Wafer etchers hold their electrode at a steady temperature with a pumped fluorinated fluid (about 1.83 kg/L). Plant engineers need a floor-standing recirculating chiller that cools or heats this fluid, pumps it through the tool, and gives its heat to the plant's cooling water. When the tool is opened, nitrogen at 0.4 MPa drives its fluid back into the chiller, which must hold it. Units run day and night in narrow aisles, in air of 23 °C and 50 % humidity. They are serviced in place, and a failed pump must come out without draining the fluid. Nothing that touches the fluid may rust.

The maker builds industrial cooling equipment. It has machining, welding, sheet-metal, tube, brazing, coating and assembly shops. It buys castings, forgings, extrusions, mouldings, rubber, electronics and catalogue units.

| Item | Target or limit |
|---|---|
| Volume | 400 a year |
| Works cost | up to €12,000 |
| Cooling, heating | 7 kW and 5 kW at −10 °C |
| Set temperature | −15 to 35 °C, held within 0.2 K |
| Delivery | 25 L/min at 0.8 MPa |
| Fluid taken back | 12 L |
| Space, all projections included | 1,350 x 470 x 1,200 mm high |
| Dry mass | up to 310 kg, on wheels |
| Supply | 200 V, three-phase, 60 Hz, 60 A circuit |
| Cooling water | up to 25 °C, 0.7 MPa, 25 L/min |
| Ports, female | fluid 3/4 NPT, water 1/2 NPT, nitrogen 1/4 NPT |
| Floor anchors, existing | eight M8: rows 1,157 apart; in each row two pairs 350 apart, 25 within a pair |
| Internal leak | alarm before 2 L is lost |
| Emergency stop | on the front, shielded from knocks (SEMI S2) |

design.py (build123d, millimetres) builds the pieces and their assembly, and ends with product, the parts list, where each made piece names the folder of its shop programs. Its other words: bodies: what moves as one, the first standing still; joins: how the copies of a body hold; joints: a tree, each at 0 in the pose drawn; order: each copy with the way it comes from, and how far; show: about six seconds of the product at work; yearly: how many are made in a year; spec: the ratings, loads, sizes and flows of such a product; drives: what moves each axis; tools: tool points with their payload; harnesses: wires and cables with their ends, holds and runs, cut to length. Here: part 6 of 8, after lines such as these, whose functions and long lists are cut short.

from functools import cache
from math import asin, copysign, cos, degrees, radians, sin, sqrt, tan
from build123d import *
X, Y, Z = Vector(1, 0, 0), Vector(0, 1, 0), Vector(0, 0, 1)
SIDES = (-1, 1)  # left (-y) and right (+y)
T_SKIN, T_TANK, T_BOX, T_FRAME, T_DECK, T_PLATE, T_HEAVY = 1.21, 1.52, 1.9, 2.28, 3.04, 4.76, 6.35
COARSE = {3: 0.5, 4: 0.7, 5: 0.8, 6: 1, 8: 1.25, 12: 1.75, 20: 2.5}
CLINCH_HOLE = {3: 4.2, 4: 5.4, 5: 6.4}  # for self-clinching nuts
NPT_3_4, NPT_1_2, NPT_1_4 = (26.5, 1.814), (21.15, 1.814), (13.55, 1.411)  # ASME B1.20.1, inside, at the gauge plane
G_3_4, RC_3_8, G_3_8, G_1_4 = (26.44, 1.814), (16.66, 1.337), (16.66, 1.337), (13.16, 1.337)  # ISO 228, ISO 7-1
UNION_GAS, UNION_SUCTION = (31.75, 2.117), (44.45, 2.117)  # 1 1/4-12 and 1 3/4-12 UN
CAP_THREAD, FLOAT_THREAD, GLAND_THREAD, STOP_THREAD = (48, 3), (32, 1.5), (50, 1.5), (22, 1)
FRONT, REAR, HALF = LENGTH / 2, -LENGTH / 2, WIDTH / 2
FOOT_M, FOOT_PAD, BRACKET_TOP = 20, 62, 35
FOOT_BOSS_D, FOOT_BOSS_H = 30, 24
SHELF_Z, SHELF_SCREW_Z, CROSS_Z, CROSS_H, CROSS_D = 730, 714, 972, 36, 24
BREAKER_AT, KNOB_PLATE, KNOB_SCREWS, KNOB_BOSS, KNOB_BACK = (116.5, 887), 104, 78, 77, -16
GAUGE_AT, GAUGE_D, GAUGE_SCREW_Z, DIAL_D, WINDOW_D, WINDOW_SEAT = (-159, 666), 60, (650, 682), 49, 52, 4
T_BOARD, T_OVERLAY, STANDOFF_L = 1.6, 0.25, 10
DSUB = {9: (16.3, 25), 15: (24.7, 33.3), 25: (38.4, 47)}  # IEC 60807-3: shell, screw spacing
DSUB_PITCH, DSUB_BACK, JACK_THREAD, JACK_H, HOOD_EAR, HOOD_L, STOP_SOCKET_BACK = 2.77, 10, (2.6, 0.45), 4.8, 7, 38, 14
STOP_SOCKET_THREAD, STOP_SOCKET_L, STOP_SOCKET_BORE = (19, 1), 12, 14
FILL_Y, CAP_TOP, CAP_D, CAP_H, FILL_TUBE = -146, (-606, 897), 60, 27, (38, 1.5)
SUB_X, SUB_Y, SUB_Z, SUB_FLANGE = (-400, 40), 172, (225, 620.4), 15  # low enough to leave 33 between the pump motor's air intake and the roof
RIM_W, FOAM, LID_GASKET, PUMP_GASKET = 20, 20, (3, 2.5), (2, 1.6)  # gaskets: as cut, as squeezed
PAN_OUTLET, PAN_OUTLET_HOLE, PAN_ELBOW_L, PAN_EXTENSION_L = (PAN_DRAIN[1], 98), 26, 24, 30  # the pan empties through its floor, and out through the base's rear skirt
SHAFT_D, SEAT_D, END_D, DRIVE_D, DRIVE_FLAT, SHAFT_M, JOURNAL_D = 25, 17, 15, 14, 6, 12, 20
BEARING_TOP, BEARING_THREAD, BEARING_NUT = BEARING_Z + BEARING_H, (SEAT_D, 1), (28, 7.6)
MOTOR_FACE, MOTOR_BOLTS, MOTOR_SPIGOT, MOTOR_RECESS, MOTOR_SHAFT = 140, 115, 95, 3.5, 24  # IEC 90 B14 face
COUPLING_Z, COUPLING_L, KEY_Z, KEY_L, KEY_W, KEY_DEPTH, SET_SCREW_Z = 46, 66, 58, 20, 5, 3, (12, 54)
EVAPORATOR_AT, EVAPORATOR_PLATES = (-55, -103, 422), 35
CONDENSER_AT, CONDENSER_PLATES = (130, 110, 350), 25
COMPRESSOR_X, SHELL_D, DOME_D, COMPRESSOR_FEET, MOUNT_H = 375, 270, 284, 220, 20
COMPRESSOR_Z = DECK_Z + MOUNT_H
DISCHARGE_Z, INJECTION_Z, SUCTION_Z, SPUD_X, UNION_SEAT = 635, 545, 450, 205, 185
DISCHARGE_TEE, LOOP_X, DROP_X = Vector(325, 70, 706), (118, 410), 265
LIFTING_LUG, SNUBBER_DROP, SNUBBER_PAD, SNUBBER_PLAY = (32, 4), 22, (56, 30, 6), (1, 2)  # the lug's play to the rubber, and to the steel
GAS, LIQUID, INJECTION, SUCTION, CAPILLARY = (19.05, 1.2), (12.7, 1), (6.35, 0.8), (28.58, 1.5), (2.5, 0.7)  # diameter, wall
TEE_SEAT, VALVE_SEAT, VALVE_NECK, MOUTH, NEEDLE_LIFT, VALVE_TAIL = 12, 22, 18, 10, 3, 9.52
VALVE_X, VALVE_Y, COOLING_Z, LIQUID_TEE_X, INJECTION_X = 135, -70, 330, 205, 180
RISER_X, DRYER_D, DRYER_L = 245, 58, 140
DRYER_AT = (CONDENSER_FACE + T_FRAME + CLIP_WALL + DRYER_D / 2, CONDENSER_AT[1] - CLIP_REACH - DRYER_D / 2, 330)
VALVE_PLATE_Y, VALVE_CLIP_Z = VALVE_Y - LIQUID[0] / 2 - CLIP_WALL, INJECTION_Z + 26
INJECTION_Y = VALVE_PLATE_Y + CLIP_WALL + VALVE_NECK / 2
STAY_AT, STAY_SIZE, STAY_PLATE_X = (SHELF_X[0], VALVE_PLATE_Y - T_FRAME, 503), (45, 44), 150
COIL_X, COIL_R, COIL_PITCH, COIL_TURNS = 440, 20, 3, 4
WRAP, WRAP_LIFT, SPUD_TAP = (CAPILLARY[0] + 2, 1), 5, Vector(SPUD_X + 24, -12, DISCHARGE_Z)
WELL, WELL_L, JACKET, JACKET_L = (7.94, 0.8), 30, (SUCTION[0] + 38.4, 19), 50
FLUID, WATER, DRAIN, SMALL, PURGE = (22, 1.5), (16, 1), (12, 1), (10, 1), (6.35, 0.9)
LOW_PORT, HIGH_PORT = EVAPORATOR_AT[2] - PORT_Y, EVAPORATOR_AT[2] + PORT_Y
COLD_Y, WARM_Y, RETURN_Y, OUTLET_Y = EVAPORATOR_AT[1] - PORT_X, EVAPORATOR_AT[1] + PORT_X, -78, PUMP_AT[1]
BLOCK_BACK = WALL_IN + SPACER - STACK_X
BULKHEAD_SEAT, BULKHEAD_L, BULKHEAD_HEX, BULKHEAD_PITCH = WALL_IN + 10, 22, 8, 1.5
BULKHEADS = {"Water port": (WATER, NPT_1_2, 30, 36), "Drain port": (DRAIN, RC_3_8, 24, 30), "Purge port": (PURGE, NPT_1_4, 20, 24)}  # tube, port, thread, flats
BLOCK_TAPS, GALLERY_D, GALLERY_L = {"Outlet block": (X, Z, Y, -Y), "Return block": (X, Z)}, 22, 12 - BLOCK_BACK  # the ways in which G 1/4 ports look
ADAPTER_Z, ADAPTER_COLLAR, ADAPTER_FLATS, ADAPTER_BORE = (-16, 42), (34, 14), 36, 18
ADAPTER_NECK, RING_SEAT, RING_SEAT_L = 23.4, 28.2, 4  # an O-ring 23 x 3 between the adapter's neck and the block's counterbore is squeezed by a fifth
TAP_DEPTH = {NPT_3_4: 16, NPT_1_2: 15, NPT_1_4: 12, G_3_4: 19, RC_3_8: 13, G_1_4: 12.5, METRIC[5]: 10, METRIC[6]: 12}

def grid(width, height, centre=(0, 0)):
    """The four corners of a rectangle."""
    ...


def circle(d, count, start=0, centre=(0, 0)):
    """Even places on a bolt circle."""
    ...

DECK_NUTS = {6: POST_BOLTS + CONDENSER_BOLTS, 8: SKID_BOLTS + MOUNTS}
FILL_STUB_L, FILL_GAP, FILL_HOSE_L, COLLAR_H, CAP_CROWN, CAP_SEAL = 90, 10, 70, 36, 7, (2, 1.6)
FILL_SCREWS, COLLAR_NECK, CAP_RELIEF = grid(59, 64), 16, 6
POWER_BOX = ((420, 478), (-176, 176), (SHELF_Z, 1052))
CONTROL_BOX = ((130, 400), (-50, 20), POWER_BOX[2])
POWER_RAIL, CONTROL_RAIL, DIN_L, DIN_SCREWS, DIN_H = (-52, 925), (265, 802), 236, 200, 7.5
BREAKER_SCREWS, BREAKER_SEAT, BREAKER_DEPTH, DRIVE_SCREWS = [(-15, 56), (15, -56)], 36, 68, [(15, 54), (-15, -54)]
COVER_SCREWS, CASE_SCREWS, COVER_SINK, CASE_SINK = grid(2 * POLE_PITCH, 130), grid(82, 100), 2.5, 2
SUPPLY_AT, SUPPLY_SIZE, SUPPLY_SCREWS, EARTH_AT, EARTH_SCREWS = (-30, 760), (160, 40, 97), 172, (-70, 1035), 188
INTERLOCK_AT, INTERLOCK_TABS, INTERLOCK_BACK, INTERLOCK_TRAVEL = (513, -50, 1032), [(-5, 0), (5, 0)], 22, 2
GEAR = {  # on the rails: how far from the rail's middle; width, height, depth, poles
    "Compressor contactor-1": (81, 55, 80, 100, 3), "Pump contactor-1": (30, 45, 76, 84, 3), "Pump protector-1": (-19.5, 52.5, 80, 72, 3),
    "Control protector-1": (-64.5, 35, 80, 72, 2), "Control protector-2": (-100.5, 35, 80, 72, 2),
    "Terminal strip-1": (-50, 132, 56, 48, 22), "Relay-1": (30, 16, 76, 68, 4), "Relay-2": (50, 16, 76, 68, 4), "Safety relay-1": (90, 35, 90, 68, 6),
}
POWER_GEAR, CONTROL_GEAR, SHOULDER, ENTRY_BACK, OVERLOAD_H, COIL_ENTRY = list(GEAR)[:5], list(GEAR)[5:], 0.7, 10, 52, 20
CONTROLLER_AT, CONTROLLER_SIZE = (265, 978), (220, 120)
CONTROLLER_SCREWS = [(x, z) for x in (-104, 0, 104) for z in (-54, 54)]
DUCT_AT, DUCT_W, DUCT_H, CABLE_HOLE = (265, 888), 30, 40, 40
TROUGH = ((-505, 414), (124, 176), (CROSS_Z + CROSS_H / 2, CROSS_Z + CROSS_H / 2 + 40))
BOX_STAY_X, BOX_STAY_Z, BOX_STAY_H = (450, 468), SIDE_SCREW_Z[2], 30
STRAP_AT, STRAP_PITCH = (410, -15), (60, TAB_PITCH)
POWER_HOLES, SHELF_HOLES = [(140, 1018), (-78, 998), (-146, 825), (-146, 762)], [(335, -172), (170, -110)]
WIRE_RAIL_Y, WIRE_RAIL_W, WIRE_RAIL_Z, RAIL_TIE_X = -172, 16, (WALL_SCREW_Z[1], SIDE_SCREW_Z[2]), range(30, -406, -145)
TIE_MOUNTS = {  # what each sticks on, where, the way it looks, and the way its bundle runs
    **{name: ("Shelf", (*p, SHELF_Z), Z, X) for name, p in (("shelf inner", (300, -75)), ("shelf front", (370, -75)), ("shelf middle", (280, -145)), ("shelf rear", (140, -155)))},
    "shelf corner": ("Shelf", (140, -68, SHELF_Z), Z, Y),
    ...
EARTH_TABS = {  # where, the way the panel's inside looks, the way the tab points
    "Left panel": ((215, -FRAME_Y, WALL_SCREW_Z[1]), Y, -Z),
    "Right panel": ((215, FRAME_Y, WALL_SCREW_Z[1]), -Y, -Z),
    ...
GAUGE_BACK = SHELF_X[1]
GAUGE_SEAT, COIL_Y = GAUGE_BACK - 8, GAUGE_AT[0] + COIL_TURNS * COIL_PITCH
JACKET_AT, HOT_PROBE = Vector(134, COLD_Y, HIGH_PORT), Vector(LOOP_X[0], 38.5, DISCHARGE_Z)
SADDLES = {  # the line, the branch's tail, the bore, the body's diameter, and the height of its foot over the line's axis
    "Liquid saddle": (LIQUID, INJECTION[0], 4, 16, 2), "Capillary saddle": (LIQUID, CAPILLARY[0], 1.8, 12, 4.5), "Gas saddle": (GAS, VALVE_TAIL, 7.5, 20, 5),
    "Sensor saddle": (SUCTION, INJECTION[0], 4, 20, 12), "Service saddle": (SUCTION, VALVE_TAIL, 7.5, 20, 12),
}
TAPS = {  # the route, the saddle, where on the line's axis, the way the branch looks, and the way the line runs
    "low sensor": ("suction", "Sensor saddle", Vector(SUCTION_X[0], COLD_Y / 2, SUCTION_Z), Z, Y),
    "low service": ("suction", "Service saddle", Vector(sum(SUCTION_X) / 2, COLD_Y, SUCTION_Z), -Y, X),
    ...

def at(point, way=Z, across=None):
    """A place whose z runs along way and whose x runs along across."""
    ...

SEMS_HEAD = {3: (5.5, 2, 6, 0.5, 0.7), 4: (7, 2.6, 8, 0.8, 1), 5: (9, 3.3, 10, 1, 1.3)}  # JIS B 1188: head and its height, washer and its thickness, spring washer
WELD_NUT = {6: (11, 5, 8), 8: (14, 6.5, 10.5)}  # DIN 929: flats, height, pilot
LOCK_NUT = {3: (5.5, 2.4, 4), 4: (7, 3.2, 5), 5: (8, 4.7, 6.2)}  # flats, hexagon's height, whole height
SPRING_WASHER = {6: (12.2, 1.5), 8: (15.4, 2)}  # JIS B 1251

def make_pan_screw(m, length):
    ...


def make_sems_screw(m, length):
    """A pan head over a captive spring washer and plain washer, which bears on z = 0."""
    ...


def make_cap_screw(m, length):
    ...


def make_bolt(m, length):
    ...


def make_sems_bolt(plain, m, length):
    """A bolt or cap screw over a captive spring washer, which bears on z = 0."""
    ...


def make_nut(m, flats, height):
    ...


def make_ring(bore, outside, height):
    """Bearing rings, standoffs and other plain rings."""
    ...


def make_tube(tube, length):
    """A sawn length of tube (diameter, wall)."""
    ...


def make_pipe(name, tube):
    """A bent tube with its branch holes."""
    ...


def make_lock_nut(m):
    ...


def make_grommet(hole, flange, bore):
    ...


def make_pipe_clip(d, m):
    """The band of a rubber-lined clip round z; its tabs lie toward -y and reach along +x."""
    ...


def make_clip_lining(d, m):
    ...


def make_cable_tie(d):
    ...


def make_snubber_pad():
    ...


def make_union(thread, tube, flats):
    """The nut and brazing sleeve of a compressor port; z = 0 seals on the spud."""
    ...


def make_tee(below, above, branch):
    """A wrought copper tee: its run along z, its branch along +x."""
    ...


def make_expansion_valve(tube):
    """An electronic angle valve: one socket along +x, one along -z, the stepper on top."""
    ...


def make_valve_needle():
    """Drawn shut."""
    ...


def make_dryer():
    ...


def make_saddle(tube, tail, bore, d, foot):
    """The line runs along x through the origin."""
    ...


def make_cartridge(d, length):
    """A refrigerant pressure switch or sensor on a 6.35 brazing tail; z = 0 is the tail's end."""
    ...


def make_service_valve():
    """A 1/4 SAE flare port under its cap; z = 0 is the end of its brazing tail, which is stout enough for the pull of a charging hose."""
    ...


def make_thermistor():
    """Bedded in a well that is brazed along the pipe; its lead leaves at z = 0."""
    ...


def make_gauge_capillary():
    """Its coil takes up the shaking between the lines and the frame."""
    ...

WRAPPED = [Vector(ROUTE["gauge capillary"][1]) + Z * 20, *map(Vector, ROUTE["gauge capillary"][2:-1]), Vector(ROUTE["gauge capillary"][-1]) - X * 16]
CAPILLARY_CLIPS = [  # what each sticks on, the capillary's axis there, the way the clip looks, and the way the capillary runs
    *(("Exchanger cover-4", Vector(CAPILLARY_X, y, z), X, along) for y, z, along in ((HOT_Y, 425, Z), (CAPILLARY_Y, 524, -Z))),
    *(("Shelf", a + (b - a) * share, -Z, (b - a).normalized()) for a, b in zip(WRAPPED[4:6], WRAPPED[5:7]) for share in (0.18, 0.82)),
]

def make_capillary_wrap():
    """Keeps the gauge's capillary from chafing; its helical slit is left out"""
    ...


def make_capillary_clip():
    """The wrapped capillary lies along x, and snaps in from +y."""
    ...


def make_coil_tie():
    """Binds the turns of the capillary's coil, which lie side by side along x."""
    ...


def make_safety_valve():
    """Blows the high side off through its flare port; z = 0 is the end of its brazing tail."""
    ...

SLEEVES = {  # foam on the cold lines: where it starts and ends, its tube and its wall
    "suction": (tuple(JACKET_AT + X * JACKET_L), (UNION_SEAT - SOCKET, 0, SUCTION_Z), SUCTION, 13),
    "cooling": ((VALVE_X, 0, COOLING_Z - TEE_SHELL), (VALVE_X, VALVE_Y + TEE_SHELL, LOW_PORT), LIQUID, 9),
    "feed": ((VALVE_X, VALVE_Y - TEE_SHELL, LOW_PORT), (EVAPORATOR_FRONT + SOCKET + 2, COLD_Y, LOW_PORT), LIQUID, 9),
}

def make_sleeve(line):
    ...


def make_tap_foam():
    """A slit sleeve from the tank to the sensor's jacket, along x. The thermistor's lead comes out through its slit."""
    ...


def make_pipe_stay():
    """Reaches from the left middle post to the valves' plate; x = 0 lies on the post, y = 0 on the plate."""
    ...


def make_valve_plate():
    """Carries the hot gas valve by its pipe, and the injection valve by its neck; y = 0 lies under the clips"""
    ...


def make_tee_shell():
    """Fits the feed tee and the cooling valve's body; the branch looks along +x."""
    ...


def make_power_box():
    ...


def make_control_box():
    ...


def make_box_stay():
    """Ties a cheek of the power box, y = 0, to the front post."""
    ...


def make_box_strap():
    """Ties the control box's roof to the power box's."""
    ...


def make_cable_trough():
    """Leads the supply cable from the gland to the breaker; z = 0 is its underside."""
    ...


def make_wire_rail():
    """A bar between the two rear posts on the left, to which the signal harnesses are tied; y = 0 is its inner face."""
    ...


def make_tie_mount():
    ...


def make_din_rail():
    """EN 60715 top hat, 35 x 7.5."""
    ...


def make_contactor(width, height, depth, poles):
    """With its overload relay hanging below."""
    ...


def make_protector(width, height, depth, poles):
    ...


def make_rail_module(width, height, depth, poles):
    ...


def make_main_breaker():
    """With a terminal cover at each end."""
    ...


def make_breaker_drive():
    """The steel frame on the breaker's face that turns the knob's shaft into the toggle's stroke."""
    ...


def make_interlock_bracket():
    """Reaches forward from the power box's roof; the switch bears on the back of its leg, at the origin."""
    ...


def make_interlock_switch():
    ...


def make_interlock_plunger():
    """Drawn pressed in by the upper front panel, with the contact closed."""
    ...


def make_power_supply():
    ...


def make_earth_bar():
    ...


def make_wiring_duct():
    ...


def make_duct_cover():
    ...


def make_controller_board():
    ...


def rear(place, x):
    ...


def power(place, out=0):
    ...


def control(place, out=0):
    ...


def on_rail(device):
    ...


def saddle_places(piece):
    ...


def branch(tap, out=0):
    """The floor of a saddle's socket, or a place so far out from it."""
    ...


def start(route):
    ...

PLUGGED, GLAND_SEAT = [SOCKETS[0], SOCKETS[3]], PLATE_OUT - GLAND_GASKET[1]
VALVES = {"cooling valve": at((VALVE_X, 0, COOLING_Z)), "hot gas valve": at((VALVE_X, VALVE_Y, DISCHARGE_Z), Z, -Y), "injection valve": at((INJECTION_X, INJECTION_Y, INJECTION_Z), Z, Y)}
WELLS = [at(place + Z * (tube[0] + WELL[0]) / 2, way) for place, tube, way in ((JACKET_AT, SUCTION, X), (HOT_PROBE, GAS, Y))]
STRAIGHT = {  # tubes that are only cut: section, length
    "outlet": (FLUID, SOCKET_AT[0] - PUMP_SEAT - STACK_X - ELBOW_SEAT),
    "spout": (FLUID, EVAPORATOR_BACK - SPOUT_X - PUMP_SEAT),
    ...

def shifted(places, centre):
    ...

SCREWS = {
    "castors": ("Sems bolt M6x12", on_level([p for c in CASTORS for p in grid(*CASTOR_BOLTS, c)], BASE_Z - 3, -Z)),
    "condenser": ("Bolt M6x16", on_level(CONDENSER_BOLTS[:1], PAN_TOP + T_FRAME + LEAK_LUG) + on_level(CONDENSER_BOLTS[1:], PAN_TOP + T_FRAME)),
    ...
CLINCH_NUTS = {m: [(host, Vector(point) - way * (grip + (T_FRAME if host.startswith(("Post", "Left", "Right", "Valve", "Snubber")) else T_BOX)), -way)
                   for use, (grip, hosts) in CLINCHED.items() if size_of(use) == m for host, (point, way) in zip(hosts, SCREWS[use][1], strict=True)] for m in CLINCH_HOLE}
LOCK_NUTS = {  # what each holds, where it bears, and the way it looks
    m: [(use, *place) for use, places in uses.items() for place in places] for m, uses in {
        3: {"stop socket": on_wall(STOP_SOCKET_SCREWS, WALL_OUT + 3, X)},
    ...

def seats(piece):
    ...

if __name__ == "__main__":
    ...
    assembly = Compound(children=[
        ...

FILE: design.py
        Pos(COMPRESSOR_X, 0, SHELF_Z - T_BOX - SNUBBER_DROP + T_FRAME) * make_snubber_pad(),  # Snubber pad-1
        rear((0, DISCHARGE_Z), SPUD_X) * make_union(UNION_GAS, GAS, 36),  # Discharge union-1
        rear((0, SUCTION_Z), SPUD_X) * make_union(UNION_SUCTION, SUCTION, 50),  # Suction union-1
        start("discharge loop") * make_pipe("discharge loop", GAS),  # Discharge loop-1
        at(DISCHARGE_TEE, X, -Y) * make_tee(GAS, GAS, LIQUID),  # Discharge tee-1
        start("bypass") * make_pipe("bypass", LIQUID),  # Bypass pipe-1
        at((LIQUID_TEE_X, 0, COOLING_Z), Z, -X) * make_tee(LIQUID, INJECTION, LIQUID),  # Liquid tee-1
        at((VALVE_X, VALVE_Y, LOW_PORT), Y, Z) * make_tee(LIQUID, LIQUID, LIQUID),  # Feed tee-1
        start("discharge") * make_pipe("discharge", GAS),  # Discharge pipe-1
        start("liquid riser") * make_pipe("liquid riser", LIQUID),  # Liquid riser-1
        Pos(DRYER_AT) * make_dryer(),  # Dryer-1
        at(DRYER_AT, -Z, Y) * make_pipe_clip(DRYER_D, 6),  # Dryer clip-1
        Pos(DRYER_AT) * make_clip_lining(DRYER_D, 6),  # Dryer lining-1
        start("liquid") * make_pipe("liquid", LIQUID),  # Liquid pipe-1
        VALVES["cooling valve"] * at((VALVE_SEAT, 0, 0), X) * make_tube(*STRAIGHT["valve nipple"]),  # Valve nipple-1
        *[VALVES[v] * make_expansion_valve(LIQUID) for v in ("cooling valve", "hot gas valve")],  # Expansion valve
        *[VALVES[v] * make_valve_needle() for v in ("cooling valve", "hot gas valve")],  # Expansion needle
        VALVES["injection valve"] * make_expansion_valve(INJECTION),  # Injection valve-1
        VALVES["injection valve"] * make_valve_needle(),  # Injection needle-1
        start("cooling") * make_pipe("cooling", LIQUID),  # Cooling pipe-1
        Pos(VALVE_X, VALVE_Y, LOW_PORT + TEE_SEAT) * make_tube(*STRAIGHT["hot gas"]),  # Hot gas pipe-1
        Pos(STAY_AT) * make_pipe_stay(),  # Pipe stay-1
        Pos(Y=VALVE_PLATE_Y) * make_valve_plate(),  # Valve plate-1
        Pos(VALVE_X, VALVE_Y, VALVE_CLIP_Z) * make_pipe_clip(LIQUID[0], 5),  # Gas pipe clip-1
        Pos(VALVE_X, VALVE_Y, VALVE_CLIP_Z) * make_clip_lining(LIQUID[0], 5),  # Gas pipe lining-1
        Pos(INJECTION_X, INJECTION_Y, VALVE_CLIP_Z) * make_pipe_clip(VALVE_NECK, 5),  # Valve clip-1
        Pos(INJECTION_X, INJECTION_Y, VALVE_CLIP_Z) * make_clip_lining(VALVE_NECK, 5),  # Valve lining-1
        start("feed") * make_pipe("feed", LIQUID),  # Feed pipe-1
        start("injection feed") * make_pipe("injection feed", INJECTION),  # Injection feed pipe-1
        start("injection") * make_pipe("injection", INJECTION),  # Injection pipe-1
        start("suction") * make_pipe("suction", SUCTION),  # Suction pipe-1
        Pos(SLEEVES["suction"][0]) * make_sleeve("suction"),  # Suction foam-1
        Pos(SLEEVES["cooling"][0]) * make_sleeve("cooling"),  # Cooling foam-1
        Pos(SLEEVES["feed"][0]) * make_sleeve("feed"),  # Feed foam-1
        Pos(0, COLD_Y, HIGH_PORT) * make_tap_foam(),  # Tap foam-1
        at((SUB_X[1] + FOAM, COLD_Y, LOW_PORT), X) * make_tube(*STRAIGHT["stub foam"]),  # Stub foam-1
        at((UNION_SEAT - 20, 0, SUCTION_Z), X) * make_tube(*STRAIGHT["union foam"]),  # Union foam-1
        *[at(middle, -way * s, branch) * make_tee_shell() for middle, way, branch in (((VALVE_X, 0, COOLING_Z), Y, X), ((VALVE_X, VALVE_Y, LOW_PORT), X, Z)) for s in SIDES],  # Tee shell
        *[place * make_saddle(*SADDLES["Liquid saddle"]) for place in saddle_places("Liquid saddle")],  # Liquid saddle
        *[place * make_saddle(*SADDLES["Capillary saddle"]) for place in saddle_places("Capillary saddle")],  # Capillary saddle
        *[place * make_saddle(*SADDLES["Gas saddle"]) for place in saddle_places("Gas saddle")],  # Gas saddle
        *[place * make_saddle(*SADDLES["Sensor saddle"]) for place in saddle_places("Sensor saddle")],  # Sensor saddle
        *[place * make_saddle(*SADDLES["Service saddle"]) for place in saddle_places("Service saddle")],  # Service saddle
        branch("switch") * make_cartridge(26, 42),  # Pressure switch-1
        branch("sensor") * make_cartridge(20, 44),  # Refrigerant sensor-1
        branch("low sensor") * make_cartridge(20, 44),  # Refrigerant sensor-2
        branch("low service") * make_service_valve(),  # Service valve-1
        branch("high service") * make_service_valve(),  # Service valve-2
        at(SPUD_TAP, -Y) * make_service_valve(),  # Service valve-3
        branch("safety") * make_safety_valve(),  # Safety valve-1
        *[well * make_tube(*STRAIGHT["well"]) for well in WELLS],  # Sensor well
        *[well * make_thermistor() for well in WELLS],  # Thermistor
        at(JACKET_AT, X) * make_tube(*STRAIGHT["jacket"]),  # Sensor jacket-1
        *[at(JACKET_AT + X * (JACKET_L / 2 + s * 15), X, Z) * make_cable_tie(JACKET[0] - 1) for s in SIDES],  # Jacket tie
        start("water capillary") * make_pipe("water capillary", CAPILLARY),  # Water capillary-1
        start("gauge capillary") * make_gauge_capillary(),  # Gauge capillary-1
        Pos(WRAPPED[0]) * make_capillary_wrap(),  # Capillary wrap-1
        *[at(*place) * make_capillary_clip() for _, *place in CAPILLARY_CLIPS],  # Capillary clip
        at((COIL_X, COIL_Y - COIL_TURNS * COIL_PITCH / 2, GAUGE_AT[1] - 2 * COIL_R), -X) * make_coil_tie(),  # Coil tie-1

        Pos(POWER_BOX[0][0]) * make_power_box(),  # Power box-1
        Pos(Y=CONTROL_BOX[1][1]) * make_control_box(),  # Control box-1
        *[Pos(0, s * POWER_BOX[1][1], BOX_STAY_Z) * Rot(X=90 - 90 * s) * make_box_stay() for s in SIDES],  # Box stay
        Pos(*STRAP_AT, POWER_BOX[2][1]) * make_box_strap(),  # Box strap-1
        Pos(Z=TROUGH[2][0]) * make_cable_trough(),  # Cable trough-1
        *[place * make_grommet(CABLE_HOLE, CABLE_HOLE + 4, CABLE_HOLE - 6) for place in [power(p, -T_BOX) for p in POWER_HOLES] + [Pos(*p, SHELF_Z - T_BOX) for p in SHELF_HOLES]],  # Grommet
        *[place * make_din_rail() for place in (power(POWER_RAIL), control(CONTROL_RAIL))],  # DIN rail
        power(BREAKER_AT) * make_main_breaker(),  # Main breaker-1
        power(BREAKER_AT, BREAKER_DEPTH) * make_breaker_drive(),  # Breaker drive-1
        on_rail("Compressor contactor-1") * make_contactor(*GEAR["Compressor contactor-1"][1:]),  # Compressor contactor-1
        on_rail("Pump contactor-1") * make_contactor(*GEAR["Pump contactor-1"][1:]),  # Pump contactor-1
        on_rail("Pump protector-1") * make_protector(*GEAR["Pump protector-1"][1:]),  # Pump protector-1
        *[on_rail(name) * make_protector(*GEAR[name][1:]) for name in ("Control protector-1", "Control protector-2")],  # Control protector
        power(SUPPLY_AT) * make_power_supply(),  # Power supply-1
        power(EARTH_AT) * make_earth_bar(),  # Earth bar-1
        Pos(INTERLOCK_AT) * make_interlock_bracket(),  # Interlock bracket-1
        at(INTERLOCK_AT, X) * make_interlock_switch(),  # Interlock switch-1
        at(INTERLOCK_AT, X) * make_interlock_plunger(),  # Interlock plunger-1
        at(X * T_BOX + INTERLOCK_AT, X) * make_nut(12, 18, 6),  # Thin nut M12-3
        on_rail("Terminal strip-1") * make_rail_module(*GEAR["Terminal strip-1"][1:]),  # Terminal strip-1
        *[on_rail(name) * make_rail_module(*GEAR[name][1:]) for name in ("Relay-1", "Relay-2")],  # Relay
        on_rail("Safety relay-1") * make_rail_module(*GEAR["Safety relay-1"][1:]),  # Safety relay-1
        *[Pos(0, WIRE_RAIL_Y, z) * make_wire_rail() for z in WIRE_RAIL_Z],  # Wire rail
        *[at(*place) * make_tie_mount() for _, *place in TIE_MOUNTS.values()],  # Tie mount
        control(DUCT_AT) * make_wiring_duct(),  # Wiring duct-1
        control(DUCT_AT, DUCT_H) * make_duct_cover(),  # Duct cover-1
        *[control(p, -T_BOX) * make_ring(3, 4.2, STANDOFF_L) for p in shifted(CONTROLLER_SCREWS, CONTROLLER_AT)],  # Standoff
        control(CONTROLLER_AT, STANDOFF_L - T_BOX) * make_controller_board(),  # Controller board-1

        *[seat * make_pan_screw(JACK_THREAD[0], 10) for seat in seats("Lock screw M2.6x10")],  # Lock screw M2.6x10
        *[seat * make_sems_screw(3, 8) for seat in seats("Sems screw M3x8")],  # Sems screw M3x8
        *[seat * make_sems_screw(4, 10) for seat in seats("Sems screw M4x10")],  # Sems screw M4x10
        *[seat * make_sems_screw(5, 10) for seat in seats("Sems screw M5x10")],  # Sems screw M5x10
        *[seat * make_pan_screw(3, 6) for seat in seats("Screw M3x6")],  # Screw M3x6
        *[seat * make_pan_screw(3, 10) for seat in seats("Screw M3x10")],  # Screw M3x10
        *[seat * make_pan_screw(4, 8) for seat in seats("Screw M4x8")],  # Screw M4x8
        *[seat * make_pan_screw(4, 12) for seat in seats("Screw M4x12")],  # Screw M4x12
        *[seat * make_pan_screw(4, 40) for seat in seats("Screw M4x40")],  # Screw M4x40
        *[seat * make_cap_screw(5, 12) for seat in seats("Cap screw M5x12")],  # Cap screw M5x12
        *[seat * make_cap_screw(5, 16) for seat in seats("Cap screw M5x16")],  # Cap screw M5x16
        *[seat * make_cap_screw(6, 12) for seat in seats("Cap screw M6x12")],  # Cap screw M6x12
        *[seat * make_sems_bolt(make_cap_screw, 6, 16) for seat in seats("Sems cap screw M6x16")],  # Sems cap screw M6x16
        *[seat * make_sems_bolt(make_cap_screw, 6, 20) for seat in seats("Sems cap screw M6x20")],  # Sems cap screw M6x20
        *[seat * make_cap_screw(6, 120) for seat in seats("Cap screw M6x120")],  # Cap screw M6x120
        *[seat * make_sems_bolt(make_bolt, 6, 12) for seat in seats("Sems bolt M6x12")],  # Sems bolt M6x12
        *[seat * make_bolt(6, 16) for seat in seats("Bolt M6x16")],  # Bolt M6x16
        *[seat * make_sems_bolt(make_bolt, 8, 15) for seat in seats("Sems bolt M8x15")],  # Sems bolt M8x15
        *[seat * make_bolt(8, 20) for seat in seats("Bolt M8x20")],  # Bolt M8x20
        *[seat * make_sems_bolt(make_bolt, 8, 25) for seat in seats("Sems bolt M8x25")],  # Sems bolt M8x25
        *[at(*place) * make_lock_nut(3) for _, *place in LOCK_NUTS[3]],  # Lock nut M3
        *[at(*place) * make_lock_nut(4) for _, *place in LOCK_NUTS[4]],  # Lock nut M4
        *[at(*place) * make_lock_nut(5) for _, *place in LOCK_NUTS[5]],  # Lock nut M5
    ])


# ---------------------------------------------------------------- the product


def thread(male, size, start, end):
    d, pitch = size if isinstance(size, tuple) else (size, COARSE[size])
    start, end = ((0, 0, p) if isinstance(p, (int, float)) else p for p in (start, end))
    return {"male": male, "d": d, "pitch": pitch, "from": start, "to": end}


def male(size, start, end):
    return thread(True, size, start, end)


def female(size, start, end):
    return thread(False, size, start, end)


def made(material, finish, *names):
    return {name: {"folder": name.lower().replace(" ", "_"), "material": material, "finish": finish} for name in names}


def bought(name, material, finish, grams, *threads):
    return {"bought": name, "material": material, "finish": finish, "grams": grams} | ({"threads": list(threads)} if threads else {})


def lined_clip(name, d, grams):
    unit = f"rubber-lined pipe clip DIN 3016, {d:.0f} mm"
    return {f"{name} clip": bought(unit, SS304, STAINLESS, grams) | {"flexible": True}, f"{name} lining": bought(unit, "rubber EPDM", "black rubber", round(grams / 3))}


def copy(name):
    return name if name.rpartition("-")[2].isdigit() or name[0] == "@" else name + "-1"


def each(piece, last, first=1):
    return [f"{piece}-{k}" for k in range(first, last + 1)]


def chain(word, *names):
    """Joins each copy to the next."""
    return [[copy(a), copy(b), word] for a, b in zip(names, names[1:])]


def onto(word, host, *names):
    return [[copy(name), copy(host), word] for name in names]


def put(names, *moves, **words):
    """A step of the order; the moves lead from the copy's place outward."""
    step = {"put": [copy(name) for name in ([names] if isinstance(names, str) else names)]}
    if len(moves) == 1:
        return step | {"from": tuple(moves[0].normalized()), "travel": moves[0].length} | words
    return step | ({"path": [tuple(move) for move in moves]} if moves else {}) | words


def group(name, *steps):
    return {"group": name, "steps": list(steps)}


def open_clip(name, k=1):
    return [put(f"{name} {part}-{k}", in_place="opened") for part in ("lining", "clip")]


def close_shell(name, first, move, *moves):
    """The two halves of a foam shell come on from opposite sides."""
    return [put(f"{name} shell-{k}", move * s, *moves) for k, s in enumerate(SIDES, first)]


def clip_capillary(host, *moves):
    """Each clip is brought in beside the capillary, and then slides onto it from the side."""
    return [put(f"Capillary clip-{k}", along.cross(way) * 13, *moves, Y * copysign(200, point.Y)) for k, (on, point, way, along) in enumerate(CAPILLARY_CLIPS, 1) if on == host]


def saddle_of(tap):
    piece = TAPS[tap][1]
    return f"{piece}-{[name for name, row in TAPS.items() if row[1] == piece].index(tap) + 1}"


def braze_saddles(route):
    return [put(saddle_of(tap), way * 10) for tap, (line, _, _, way, _) in TAPS.items() if line == route]


def stick(*hosts):
    """A step for each tie mount on these pieces."""
    return [put(f"Tie mount-{k}", way * 10) for k, (host, _, way, _) in enumerate(TIE_MOUNTS.values(), 1) if host in hosts]


def numbered(kind, table):
    """The rows of a table of nuts or washers, each behind the name of its copy."""
    return [(f"{kind} M{m}-{k}", *row) for m, rows in table.items() for k, row in enumerate(rows, 1)]


def nuts(use, lift, *moves):
    """A step for each lock nut of one use."""
    return [put(nut, way * lift, *moves) for nut, held, _, way in numbered("Lock nut", LOCK_NUTS) if held == use]


def clinch(piece):
    """A group of that name: the piece with its nuts pressed in."""
    return group(piece, put(piece), *(put(nut, way * 10) for nut, host, _, way in numbered("Clinch nut", CLINCH_NUTS) if host == piece))


def earth_tab(panel):
    return f"Earth tab-{list(EARTH_TABS).index(panel) + 1}"


def weld_tab(panel):
    return put(earth_tab(panel), EARTH_TABS[panel][1] * 40)


def screws_of(use):
    """The copy, seat and way of each screw of one use."""
    piece = SCREWS[use][0]
    heads = [(name, *place) for name, (kind, places) in SCREWS.items() if kind == piece for place in places]
    return [(f"{piece}-{k}", Vector(point), way) for k, (name, point, way) in enumerate(heads, 1) if name == use]


def fasten(use, lift=0, *moves):
    """A step for each screw of one use. Under an overhang further moves follow the lift; their x and y count away from the cabinet's middle."""
    lift = lift or int(SCREWS[use][0].rpartition("x")[2]) + 1
    return [put(screw, way * lift, *(Vector(move.X * copysign(1, seat.X), move.Y * copysign(1, seat.Y), move.Z) for move in moves)) for screw, seat, way in screws_of(use)]


GREY, STAINLESS = "#a0a0a0 paint", "stainless steel"
SS304, SS316, STEEL, BRASS = "stainless steel 304", "stainless steel 316", "mild steel S235", "brass C360"
CASTOR = "heavy-duty swivel castor 50 mm, 72 high, 180 kg"  # on an uneven floor two of them carry 169 kg each
COMPRESSOR = "hermetic scroll compressor with motor 7.5 kW 200 V 3-phase, R404A, liquid injection"
MOTOR = "induction motor IEC 90L B14, 2.2 kW 200 V 3-phase 3500 rpm"
TRANSFER = "immersion pump with motor 40 W 200 V, 5 L/min"
FAN = "fan 120 x 38 with motor 24 V 7 W"
EXPANSION = "electronic expansion valve 12.7 with stepper motor 12 V"
INJECTOR = "electronic expansion valve 6.35 with stepper motor 12 V"
WATER_VALVE = "pressure-operated water regulating valve DN15, 1 MPa"
SOLENOID = "solenoid valve G1/4 24 V 4 W, normally shut"
FLUID_RELIEF = "angle relief valve G1/4 x 6.35 compression, sprung poppet, 1.3 MPa"
BALL_VALVE = "mini ball valve 3/8 stainless"
GAUGE = "refrigerant pressure gauge 0 to 3.5 MPa"
STOP = "emergency stop switch 22 mm, 40 mm latching head, 3 NC"
INTERLOCK = "door interlock switch with sprung plunger, M12 bush, 1 NO, 24 V 3 A"
KNOB = "rotary operating handle for the breaker"
BEARING = "double-row angular contact ball bearing 3303-2RS, 17 x 47 x 22.2, sealed, low-temperature grease"

PIECES = {
    **made(STEEL, GREY, "Deck", "Castor beam", "Middle beam", "Beam doubler", "Foot boss", "Water keeper", "Drain keeper", "Purge keeper"),
    **made("structural steel S355", "zinc steel", "Left seismic bracket", "Right seismic bracket"),  # S355MC, the grade that bends at one thickness
    **made("steel DC01", GREY, "Top panel", "Left panel", "Right panel", "Panel rib", "Rear panel", "Service hatch", "Upper front panel", "Lower front panel"),
    **made("galvanised steel DX51D", "zinc steel", "Post", "Left rail", "Right rail", "Cross rail", "Shelf", "Power box", "Control box", "Cable trough", "Gauge bracket", "Pipe stay"),
    **made("galvanised steel DX51D", "zinc steel", "Wire rail", "Interlock bracket", "Condenser stay", "Valve plate", "Snubber bracket", "Box stay", "Box strap"),
    **made(SS304, STAINLESS, "Drain pan", "Pan boss", "Entry plate", "Interface plate", "Condenser bracket", "Pipe saddle"),
    **made(SS304, STAINLESS, "Sub tank shell", "Sub tank front", "Sub tank side", "Tank rim", "Skid", "Tank leg", "Main tank shell", "Main tank side", "Main tank cover", "Tank lid"),
    **made(SS304, STAINLESS, "Filler stub", "Filler chute", "Filler neck", "Filler flange", "Filler collar", "Level pipe", "Fluid collar", "Drain collar", "Level collar"),
    **made(SS304, STAINLESS, "Pump plate", "Pump column", "Pump inlet", "Stage cover", "Impeller", "Stage casing", "Pump head", "Pump leg", "Pump outlet", "Pump socket", "Socket bearer"),
    **made(SS304, STAINLESS, "Transfer spout", "Outlet pipe", "Return pipe", "Evaporator spout", "Riser", "Outlet block", "Return block", "Port adapter"),
    **made(SS304, STAINLESS, "Purge pipe", "Purge port", "Relief pipe", "Main drain pipe", "Sub drain pipe", "Drain port", "Water inlet pipe", "Water drop pipe", "Water outlet pipe", "Water port"),
    **made(SS316, STAINLESS, "Pump shaft", "Exchanger plate", "Exchanger cover", "Fluid stub", "Feed stub", "Suction stub", "Water stub", "Liquid stub", "Gas stub"),
    **made("copper", "copper", "Discharge loop", "Discharge pipe", "Bypass pipe", "Liquid riser", "Liquid pipe", "Valve nipple", "Cooling pipe", "Hot gas pipe", "Feed pipe"),
    **made("copper", "copper", "Injection feed pipe", "Injection pipe", "Suction pipe", "Water capillary", "Gauge capillary", "Sensor well", "Earth bar"),
    **made("brass CW617N", "brass", *SADDLES),
    **made("aluminium A356", "aluminium", "Motor stool"),
    **made("aluminium 5052-H32", GREY, "Name plate"),
    **made("rubber EPDM", "black rubber", "Lid gasket", "Pump gasket", "Transfer gasket", "Cap seal", "Snubber pad"),
    **made("foam", "black rubber", "Floor foam", "Side foam", "Rear foam", "Front foam", "Lid foam", "Riser foam", "Pipe foam", "Valve foam"),
    **made("foam", "black rubber", "Skid foam", "Rim foam", "Pump foam", "Transfer foam", "Drain foam", "Level foam", "Stub foam", "Union foam"),
    **made("foam", "black rubber", "Elbow shell", "Sensor shell", "Outlet shell", "Return shell", "Tee shell"),
    **made("foam", "white rubber", "Sensor jacket"),
    **made("phenolic laminate", "brown plastic", "Skid pad", "Port spacer"),
    **made("silicone", "white rubber", "Filler hose"),
    **made("PFA", "clear", "Sight tube"),
    **made("PTFE", "white plastic", "Pump bush"),
    **made("acetal (POM)", "light grey plastic", "Filler cap"),
    **made("ABS", "#c8c8c4 plastic", "Recessed handle"),
    **made("ABS", "#f0e800 plastic", "Stop guard"),
    **made("PET", "#06286e plastic", "Display overlay"),
    **made("FR4", "green plastic", "Display board", "Controller board"),

    "Levelling foot": bought(f"levelling foot M{FOOT_M} x 90, pad {FOOT_PAD}", STEEL, "zinc steel", 420, male(FOOT_M, 22, 112)),
    "Castor plate": bought(CASTOR, STEEL, "zinc steel", 170),
    "Castor fork": bought(CASTOR, STEEL, "zinc steel", 200),
    "Castor wheel": bought(CASTOR, "PA6", "black plastic", 60),
    "Pan plug": bought("hexagon plug R3/8", SS304, STAINLESS, 30, male(RC_3_8, 0, -9)),
    "Pan elbow": bought("street elbow R3/8 to Rc3/8", SS304, STAINLESS, 65, male(RC_3_8, PAN_ELBOW_L, 12), female(RC_3_8, (-PAN_ELBOW_L, 0, 0), (11 - PAN_ELBOW_L, 0, 0))),
    "Pan extension": bought("hexagon extension R3/8 to Rc3/8, 30 long", SS304, STAINLESS, 60, male(RC_3_8, 2, -9), female(RC_3_8, PAN_EXTENSION_L, PAN_EXTENSION_L - 11)),
    **{f"Weld nut M{m}": bought(f"weld nut DIN 929 M{m}", STEEL, "steel", grams, female(m, -0.9, WELD_NUT[m][1])) for m, grams in ((6, 3), (8, 6))},
    **{f"Weld stud M{m}x{length}": bought(f"weld stud ISO 13918 M{m} x {length}", SS304, STAINLESS, grams, male(m, 1, length)) for m, length, grams in ((5, 16, 2), (6, 12, 3), (6, 20, 4))},
    **{f"Socket {pins}": bought(f"D-sub socket {pins}-pin female", "PBT-GF30 V0", "nickel", pins, *(female(3, (0, s * DSUB[pins][1] / 2, 0), (0, s * DSUB[pins][1] / 2, -3)) for s in SIDES)) for pins in DSUB},
    "Jack post": bought("D-sub jack post M3 to M2.6", BRASS, "nickel", 1, male(3, 0, -5), female(JACK_THREAD, JACK_H, 1)),
    **{f"Plug {pins}": bought(f"D-sub jumper plug {pins}-pin male, metal hood", "zinc", "nickel", 2 * pins) for pins, *_ in PLUGGED},
    "Lock screw M2.6x10": bought("pan head screw JIS B 1111 M2.6 x 10, cross recess", STEEL, "nickel", 0.5, male(JACK_THREAD, 0, -10)),
    **{f"Sems screw M{m}x{length}": bought(f"pan head screw with captive spring washer and plain washer JIS B 1188 M{m} x {length}, cross recess", SS304, STAINLESS, grams, male(m, 0, sum(SEMS_HEAD[m][3:]) - length))
       for m, length, grams in ((3, 8, 0.9), (4, 10, 1.9), (5, 10, 3.4))},
    "Gland gasket": bought("gland sealing washer M50", "rubber CR", "black rubber", 2),
    "Earth tab": bought("weld-on earth tab 6.3 x 0.8", "steel DC01", "copper", 1.6),
    "Stop socket": bought("circular flange socket, 4-pin", "PBT-GF30 V0", "black plastic", 10, male(STOP_SOCKET_THREAD, STOP_SOCKET_L, 2)),
    "Stop plug": bought("circular jumper plug, 4-pin, 1 bridged to 2, with coupling ring", "PBT-GF30 V0", "black plastic", 9, female(STOP_SOCKET_THREAD, -8, 0)),
    "Cable gland": bought("cable gland M50 x 1.5 for 27 to 35", "PA6", "#e4e4e0 plastic", 85, male(GLAND_THREAD, 0, -12)),
    "Gland nut": bought("gland lock nut M50 x 1.5", "PA6", "#e4e4e0 plastic", 7, female(GLAND_THREAD, 0, 8)),
    "Fan guard": bought("finger guard 120 x 120", "PBT-GF30 V0", "black plastic", 18),
    "Fan frame": bought(FAN, "PBT-GF30 V0", "black plastic", 170),
    "Fan rotor": bought(FAN, "PBT-GF30 V0", "black plastic", 100),
    "Display module": bought("LCD module 20 x 4, 5 V 0.5 W", "glass", "#06286e plastic", 45),
    "Knob plate": bought("door plate 104 with brass inserts, for a rotary handle", "PA6-GF30", "#161616 plastic", 45, *(female(3, (*p, 0), (*p, 5.4)) for p in grid(KNOB_SCREWS, KNOB_SCREWS))),
    "Knob body": bought(KNOB, "PA6-GF30", "#161616 plastic", 110),
    "Breaker knob": bought(KNOB, "PA6-GF30", "#2a2a2a plastic", 60),
    "Stop switch": bought(STOP, "PA6-GF30 V0", "black plastic", 25, male(STOP_THREAD, 2, -16)),
    "Stop button": bought(STOP, "PC", "#b00c0c plastic", 15),
    "Stop nut": bought("panel nut M22 x 1", "PA6-GF30", "black plastic", 2, female(STOP_THREAD, 0, 5)),
    "Pressure gauge": bought(GAUGE, BRASS, "black paint", 150, male(12, GAUGE_BACK - FRONT, GAUGE_BACK - FRONT - 14)),
    "Gauge dial": bought(GAUGE, "aluminium 5052-H32", "#b8b8b8 paint", 5),
    "Gauge hand": bought(GAUGE, "aluminium 5052-H32", "black paint", 0.3),
    "Gauge window": bought(GAUGE, "PC", "clear", 5),
    # What screws in with G 1/4, G 3/8 or M32 seals on its own captive ring, which is not drawn
    "Main level switch": bought("float level switch, 3 points, 24 V", SS304, STAINLESS, 320, male(FLOAT_THREAD, 0, -10)),
    "Sub level switch": bought("float level switch, 2 points, 24 V", SS304, STAINLESS, 350, male(FLOAT_THREAD, 0, -10)),
    "Thermal fuse": bought("thermal fuse probe 98 C, G1/4", SS304, STAINLESS, 90, male(G_1_4, 0, -10)),
    "Relief valve": bought("pressure and vacuum relief valve M32 x 1.5, bore 25, 5 kPa", SS304, STAINLESS, 380, male(FLOAT_THREAD, 0, -10)),
    "Spout gland": bought("bored-through tube fitting G3/8 for a tube of 10, PTFE ferrule", SS316, STAINLESS, 60, male(G_3_8, 0, -9)),
    "Leak sensor": bought("optical leak sensor 24 V", "PP", "grey plastic", 8),
    **lined_clip("Gas pipe", LIQUID[0], 5), **lined_clip("Water pipe", WATER[0], 6), **lined_clip("Valve", VALVE_NECK, 6), **lined_clip("Dryer", DRYER_D, 20),
    "Hose clip": bought("worm-drive hose clip 32 to 50", SS304, STAINLESS, 22),
    "Lower sight elbow": bought("level gauge foot elbow 19 x 10", SS304, STAINLESS, 280),

    "Upper sight elbow": bought("level gauge head elbow 19 x 10", SS304, STAINLESS, 100),
    **{name: {"bought": "ORING 23x3", "material": "rubber EPDM"} for name in ("Nose ring", "Port ring")},
    "Lip seal": bought("PTFE lip shaft seal 25 x 35 x 7, for dry running", "PTFE", "dark grey plastic", 6),
    "Bearing inner ring": bought(BEARING, "bearing steel 100Cr6", "steel", 50),
    "Bearing outer ring": bought(BEARING, "bearing steel 100Cr6", "steel", 135),
    "Bearing nut": bought("slotted bearing lock nut M17 x 1 with locking insert", "steel C45", "zinc steel", 18, female(BEARING_THREAD, 0, BEARING_NUT[1])),
    "Spring pin": bought("spring pin ISO 8752 3 x 18", SS304, STAINLESS, 0.6),
    "Key": bought("parallel key DIN 6885 A 5 x 5 x 20", "steel C45", "steel", 4),
    "Coupling": bought("jaw coupling 40 x 66, bores 15 and 24, 17 N m", "aluminium 6061-T6", "aluminium", 160,
                       *(female(5, (0, -20, z), (0, -d / 2, z)) for d, z in zip((END_D, MOTOR_SHAFT), SET_SCREW_Z))),
    "Pump motor": bought(MOTOR, "aluminium A380", "#2c3034 paint", 12500, *(female(8, (*p, 0), (*p, 15)) for p in circle(MOTOR_BOLTS, 4, 45))),
    "Pump motor shaft": bought(MOTOR, "steel C45", "steel", 4500),
    "Transfer pump": bought(TRANSFER, SS304, STAINLESS, 2100),
    "Transfer rotor": bought(TRANSFER, SS304, STAINLESS, 600),
    "Fluid elbow": bought("compression elbow 22", SS316, STAINLESS, 280),
    "Check valve": bought("check valve 22, compression ends, 1.6 MPa", SS316, STAINLESS, 560),
    "Flow sensor": bought("flow sensor 5 to 40 L/min, 24 V, compression ends 22", SS304, STAINLESS, 520),
    "Temperature sensor": bought("Pt100 probe G1/4", SS304, STAINLESS, 50, male(G_1_4, 0, -10)),
    "Fluid pressure sensor": bought("pressure sensor 0 to 2 MPa, G1/4, 24 V", SS304, STAINLESS, 80, male(G_1_4, 0, -10)),
    "Fluid relief valve": bought(FLUID_RELIEF, SS316, STAINLESS, 95, male(G_1_4, 0, -10)),
    "Relief poppet": bought(FLUID_RELIEF, SS316, STAINLESS, 5),
    "Relief elbow": bought("adjustable stud elbow G1/4 x 6.35 compression", SS316, STAINLESS, 85, male(G_1_4, 0, -10)),
    "Gas check valve": bought("check valve G1/4", SS304, STAINLESS, 90, male(G_1_4, 0, -10), male(G_1_4, 40, 50)),
    "Purge valve": bought(SOLENOID, SS304, STAINLESS, 320, female(G_1_4, -20, -9)),
    "Purge plunger": bought(SOLENOID, "stainless steel 430", STAINLESS, 16),
    "Drain valve": bought(BALL_VALVE, SS304, STAINLESS, 80, male(RC_3_8, 0, -10), female(RC_3_8, 36, 25)),
    "Drain lever": bought(BALL_VALVE, SS304, "black paint", 25),
    "Water elbow": bought("street elbow 16, for welding", SS304, STAINLESS, 30),
    "Water valve": bought(WATER_VALVE, "brass CW617N", "brass", 850),
    "Water valve stem": bought(WATER_VALVE, SS304, STAINLESS, 60),
    "Rubber mount": bought("rubber mount 40 x 20, M8 male and female", "rubber NR", "black rubber", 65, male(8, 0, -10), female(8, MOUNT_H, MOUNT_H - 9)),
    "Compressor": bought(COMPRESSOR, STEEL, "black paint", 76000, *(
        male(size, (SPUD_X - COMPRESSOR_X, 0, z - COMPRESSOR_Z), (SPUD_X - COMPRESSOR_X + 18, 0, z - COMPRESSOR_Z)) for size, z in ((UNION_GAS, DISCHARGE_Z), (UNION_SUCTION, SUCTION_Z)))),
    "Compressor rotor": bought(COMPRESSOR, "steel C45", "steel", 17000),
    "Discharge union": bought("compressor union 1 1/4-12 to 19.05 solder", BRASS, "brass", 110, female(UNION_GAS, -14, 0)),
    "Suction union": bought("compressor union 1 3/4-12 to 28.58 solder", BRASS, "brass", 220, female(UNION_SUCTION, -14, 0)),
    "Discharge tee": bought("copper tee 19.05 x 19.05 x 12.7", "copper", "copper", 55),
    "Liquid tee": bought("copper tee 12.7 x 6.35 x 12.7", "copper", "copper", 30),
    "Feed tee": bought("copper tee 12.7", "copper", "copper", 30),
    "Dryer": bought("filter dryer, 12.7 solder ends", "copper", "black paint", 450),
    "Expansion valve": bought(EXPANSION, "brass CW617N", "brass", 330),
    "Expansion needle": bought(EXPANSION, SS304, STAINLESS, 30),
    "Injection valve": bought(INJECTOR, "brass CW617N", "brass", 300),
    "Injection needle": bought(INJECTOR, SS304, STAINLESS, 30),
    "Suction foam": bought("closed-cell foam pipe sleeve 28 x 13, slit", "foam", "black rubber", 45),
    "Tap foam": bought("closed-cell foam pipe sleeve 28 x 13, slit, 74 long", "foam", "black rubber", 8),
    **{f"{line} foam": bought(f"closed-cell foam pipe sleeve 13 x 9, slit, {length} long", "foam", "black rubber", 3) for line, length in (("Cooling", 61), ("Feed", 76))},
    "Capillary wrap": bought("spiral wrap 4.5 x 2.5", "LDPE", "white plastic", 6) | {"flexible": True},
    "Capillary clip": bought("adhesive cable clip 19 x 19 for 4.5", "PA6", "white plastic", 0.9),
    "Coil tie": bought("cable tie 2.5 x 100", "PA6", "white plastic", 0.2) | {"flexible": True},
    "Pressure switch": bought("high-pressure switch 2.7 MPa, solder tail", BRASS, "brass", 70),  # 0.9 of the safety valve's setting (EN 378-2)
    "Safety valve": bought("refrigerant pressure relief valve 3.0 MPa, 9.52 solder tail, 3/8 flare outlet", BRASS, "brass", 125),
    "Refrigerant sensor": bought("refrigerant pressure sensor 5 V, solder tail", BRASS, "brass", 55),
    "Service valve": bought("access valve 1/4 SAE with cap, 9.52 solder tail", BRASS, "brass", 32),
    "Thermistor": bought("thermistor probe 10 k, 6 x 30", "copper", "copper", 5),
    "Jacket tie": bought("cable tie 7.6 x 300", "PA6", "#dcd68c plastic", 4) | {"flexible": True},
    "Grommet": bought("grommet 40", "rubber EPDM", "black rubber", 5),
    "Pipe grommet": bought("slit grommet 28 for a pipe of 10", "rubber EPDM", "black rubber", 6),
    "Tie mount": bought("adhesive cable tie mount 19 x 19", "PA6", "white plastic", 0.7),
    "DIN rail": bought("top hat rail 35 x 7.5 x 236", "steel DC01", "zinc steel", 80),
    "Main breaker": bought("earth-leakage circuit breaker 3-pole 60 A 200 V, with terminal covers", "BMC", "#dedccf plastic", 1300,
                           *(female(m, (*p, BREAKER_DEPTH - sink), (*p, BREAKER_DEPTH - 10))
                             for m, places, sink in ((4, DRIVE_SCREWS, 0), (3, COVER_SCREWS, COVER_SINK), (3, CASE_SCREWS, CASE_SINK)) for p in places)),
    "Breaker drive": bought(KNOB, "steel DC01", "zinc steel", 330),
    "Compressor contactor": bought("contactor 50 A, coil 24 V, with NC mirror contact, overload and phase-sequence relay 32 A", "PA6-GF30 V0", "#c9cac4 plastic", 850),
    "Pump contactor": bought("contactor 18 A, coil 24 V, with NC mirror contact and overload relay 9 A", "PA6-GF30 V0", "#c9cac4 plastic", 480),
    "Pump protector": bought("circuit protector 3-pole 15 A", "PA6-GF30 V0", "#dedccf plastic", 330),
    "Control protector": bought("circuit protector 2-pole 3 A", "PA6-GF30 V0", "#dedccf plastic", 220),
    "Power supply": bought("power supply 200 V to 24 V 150 W", "aluminium 5052-H32", "aluminium", 600),
    "Terminal strip": bought("rail terminal strip with end stops, 22 ways for twin ferrules, one with a 4 A fuse", "PA6 V0", "grey plastic", 190),
    "Relay": bought("rail relay 2-pole 5 A, coil 24 V", "PA6 V0", "dark grey plastic", 70),
    "Safety relay": bought("safety relay 24 V, two channels, monitored reset", "PA6 V0", "yellow plastic", 180),
    "Wiring duct": bought("slotted wiring duct 30 x 40 x 236", "PVC", "grey plastic", 33),
    "Duct cover": bought("snap-on cover 30 x 236 for a wiring duct", "PVC", "grey plastic", 15),
    "Interlock switch": bought(INTERLOCK, "PBT-GF30 V0", "black plastic", 18, male(12, 0, 14)),
    "Interlock plunger": bought(INTERLOCK, "acetal (POM)", "white plastic", 1.5),
    **{f"Clinch nut M{m}": {"bought": f"CLINCH M{m}"} for m in CLINCH_HOLE},
    **{f"Lock nut M{m}": {"bought": f"{'ISO7040' if m > 4 else 'ISO10511'} M{m}", "material": SS304, "finish": STAINLESS} for m in LOCK_NUT},
    **{f"Sems {head} M{m}x{length}": bought(f"hexagon {head} M{m} x {length} with captive spring washer", SS304, STAINLESS, grams, male(m, 0, SPRING_WASHER[m][1] - length))
       for head, m, length, grams in (("bolt", 6, 12, 6), ("bolt", 8, 15, 12), ("bolt", 8, 25, 16), ("cap screw", 6, 16, 6), ("cap screw", 6, 20, 7))},
    "Flange nut M6": bought("serrated flange nut DIN 6923 M6", SS304, STAINLESS, 3.5, female(6, 0, 6)),
    "Standoff": {"bought": f"STANDOFF M3x{STANDOFF_L}"},
    "Set screw": {"bought": "ISO4026 M5x8", "material": SS304, "finish": STAINLESS},
    "Foot lock nut": {"bought": f"ISO4035 M{FOOT_M}"},
    "Thin nut M12": {"bought": "ISO4035 M12", "material": SS304, "finish": STAINLESS},
    "Nut M4": {"bought": "ISO4032 M4", "material": SS304, "finish": STAINLESS},
    **{f"Thin nut M{m}": {"bought": f"ISO4035 M{m}x1.5", "material": SS304, "finish": STAINLESS} for m in (20, 24, 30)},
    **{piece: {"bought": f"{standard} {piece.split()[-1]}", "material": SS304, "finish": STAINLESS}
       for kind, standard in (("Screw", "ISO7045"), ("Cap screw", "ISO4762"), ("Bolt", "ISO4017")) for piece, _ in SCREWS.values() if piece.startswith(kind)},
}

# Threads between made pieces, and those that the user's pipes screw into
for piece, threads in {
    "Foot boss": [female(FOOT_M, 0, FOOT_BOSS_H)],
    "Filler collar": [male(CAP_THREAD, COLLAR_H, COLLAR_NECK)],
    "Filler cap": [female(CAP_THREAD, -CAP_H, -CAP_CROWN - CAP_RELIEF)],
    "Port adapter": [male(G_3_4, -RING_SEAT_L, ADAPTER_Z[0]), female(NPT_3_4, ADAPTER_Z[1], ADAPTER_Z[1] - TAP_DEPTH[NPT_3_4])],
    **{name: [female(G_3_4, (BLOCK_BACK + RING_SEAT_L, 0, 0), (BLOCK_BACK + TAP_DEPTH[G_3_4], 0, 0))] for name in BLOCK_TAPS},
    **{name: [male((m, BULKHEAD_PITCH), 0, BULKHEAD_L), female(port, BULKHEAD_L, BULKHEAD_L - TAP_DEPTH[port])] for name, (_, port, m, _) in BULKHEADS.items()},
}.items():
    PIECES[piece]["threads"] = threads

WELD_NUTS = [nut for nut, *_ in numbered("Weld nut", DECK_NUTS)]
KEEPERS = ["Purge keeper", *each("Drain keeper", 2), *each("Water keeper", 2)]
COLLARS = {"Fluid collar-1": "Outlet pipe", "Fluid collar-2": "Return pipe", "Drain collar-1": "Main drain pipe", "Level collar-1": "Level pipe-1", "Level collar-2": "Level pipe-2"}
BRANCHES = {
    "low sensor": ("Suction pipe", "Refrigerant sensor-2"), "low service": ("Suction pipe", "Service valve-1"),
    "high service": ("Discharge pipe", "Service valve-2"), "safety": ("Discharge pipe", "Safety valve"),
    "switch": ("Liquid riser", "Pressure switch"), "sensor": ("Liquid riser", "Refrigerant sensor-1"),
    "water": ("Liquid riser", "Water capillary"), "gauge": ("Liquid riser", "Gauge capillary"),
}
EVAPORATOR_PACK = ["Exchanger cover-1", *each("Exchanger plate", EVAPORATOR_PLATES), "Exchanger cover-2"]
CONDENSER_PACK = ["Exchanger cover-3", *each("Exchanger plate", EVAPORATOR_PLATES + CONDENSER_PLATES, EVAPORATOR_PLATES + 1), "Exchanger cover-4"]

JOINS = [
    # Base: MIG; ribs: spot welds
    *onto("weld", "Deck", *each("Castor beam", 2), "Middle beam", *WELD_NUTS),
    *(join for k, beam in enumerate(sorted(2 * each("Castor beam", 2)), 1) for join in chain("weld", beam, f"Beam doubler-{k}", f"Foot boss-{k}", beam)),
    *onto("weld", "Left panel", *each("Panel rib", 4)), *onto("weld", "Right panel", *each("Panel rib", 8, 5)),
    *chain("snap", "Recessed handle-1", "Left panel"), *chain("snap", "Recessed handle-2", "Right panel"),
    *onto("glue", "Upper front panel", "Display overlay", "Name plate"),
    *onto("press", "Upper front panel", *each("Standoff", 4)), *onto("press", "Control box", *each("Standoff", 10, 5)),
    *([nut, copy(host), "press"] for nut, host, *_ in numbered("Clinch nut", CLINCH_NUTS)),
    *([earth_tab(panel), copy(panel), "weld"] for panel in EARTH_TABS),
    *onto("weld", "Rear panel", *KEEPERS),
    *chain("solder", "Display module", "Display board"), *chain("snap", "Duct cover", "Wiring duct"),
    *onto("snap", "DIN rail-1", *POWER_GEAR), *onto("snap", "DIN rail-2", *CONTROL_GEAR),
    *([f"Tie mount-{k}", copy(host), "glue"] for k, (host, *_) in enumerate(TIE_MOUNTS.values(), 1)),
    # Exchangers: copper foil, in a vacuum furnace
    *chain("braze", *EVAPORATOR_PACK), *chain("braze", *CONDENSER_PACK),
    *onto("braze", "Exchanger cover-1", *each("Fluid stub", 2)), *onto("braze", "Exchanger cover-2", "Feed stub", "Suction stub"),
    *onto("braze", "Exchanger cover-3", *each("Water stub", 2)), *onto("braze", "Exchanger cover-4", "Liquid stub", "Gas stub"),
    *onto("weld", "Exchanger cover-4", *each("Weld stud M6x12", 3)), *chain("weld", "Weld stud M6x20", "Exchanger cover-3"),
    *onto("weld", "Tank lid", *each("Weld stud M6x20", 7, 2), *each("Weld stud M5x16", 4)),
    # Tanks, pump and stainless lines: TIG
    *onto("weld", "Drain pan", "Pan boss", "Pipe saddle"), *onto("weld", "Socket bearer", *each("Tank leg", 2)),
    *onto("weld", "Sub tank shell", *each("Sub tank side", 2), "Tank rim", *each("Skid", 2), *each("Tank leg", 2)),
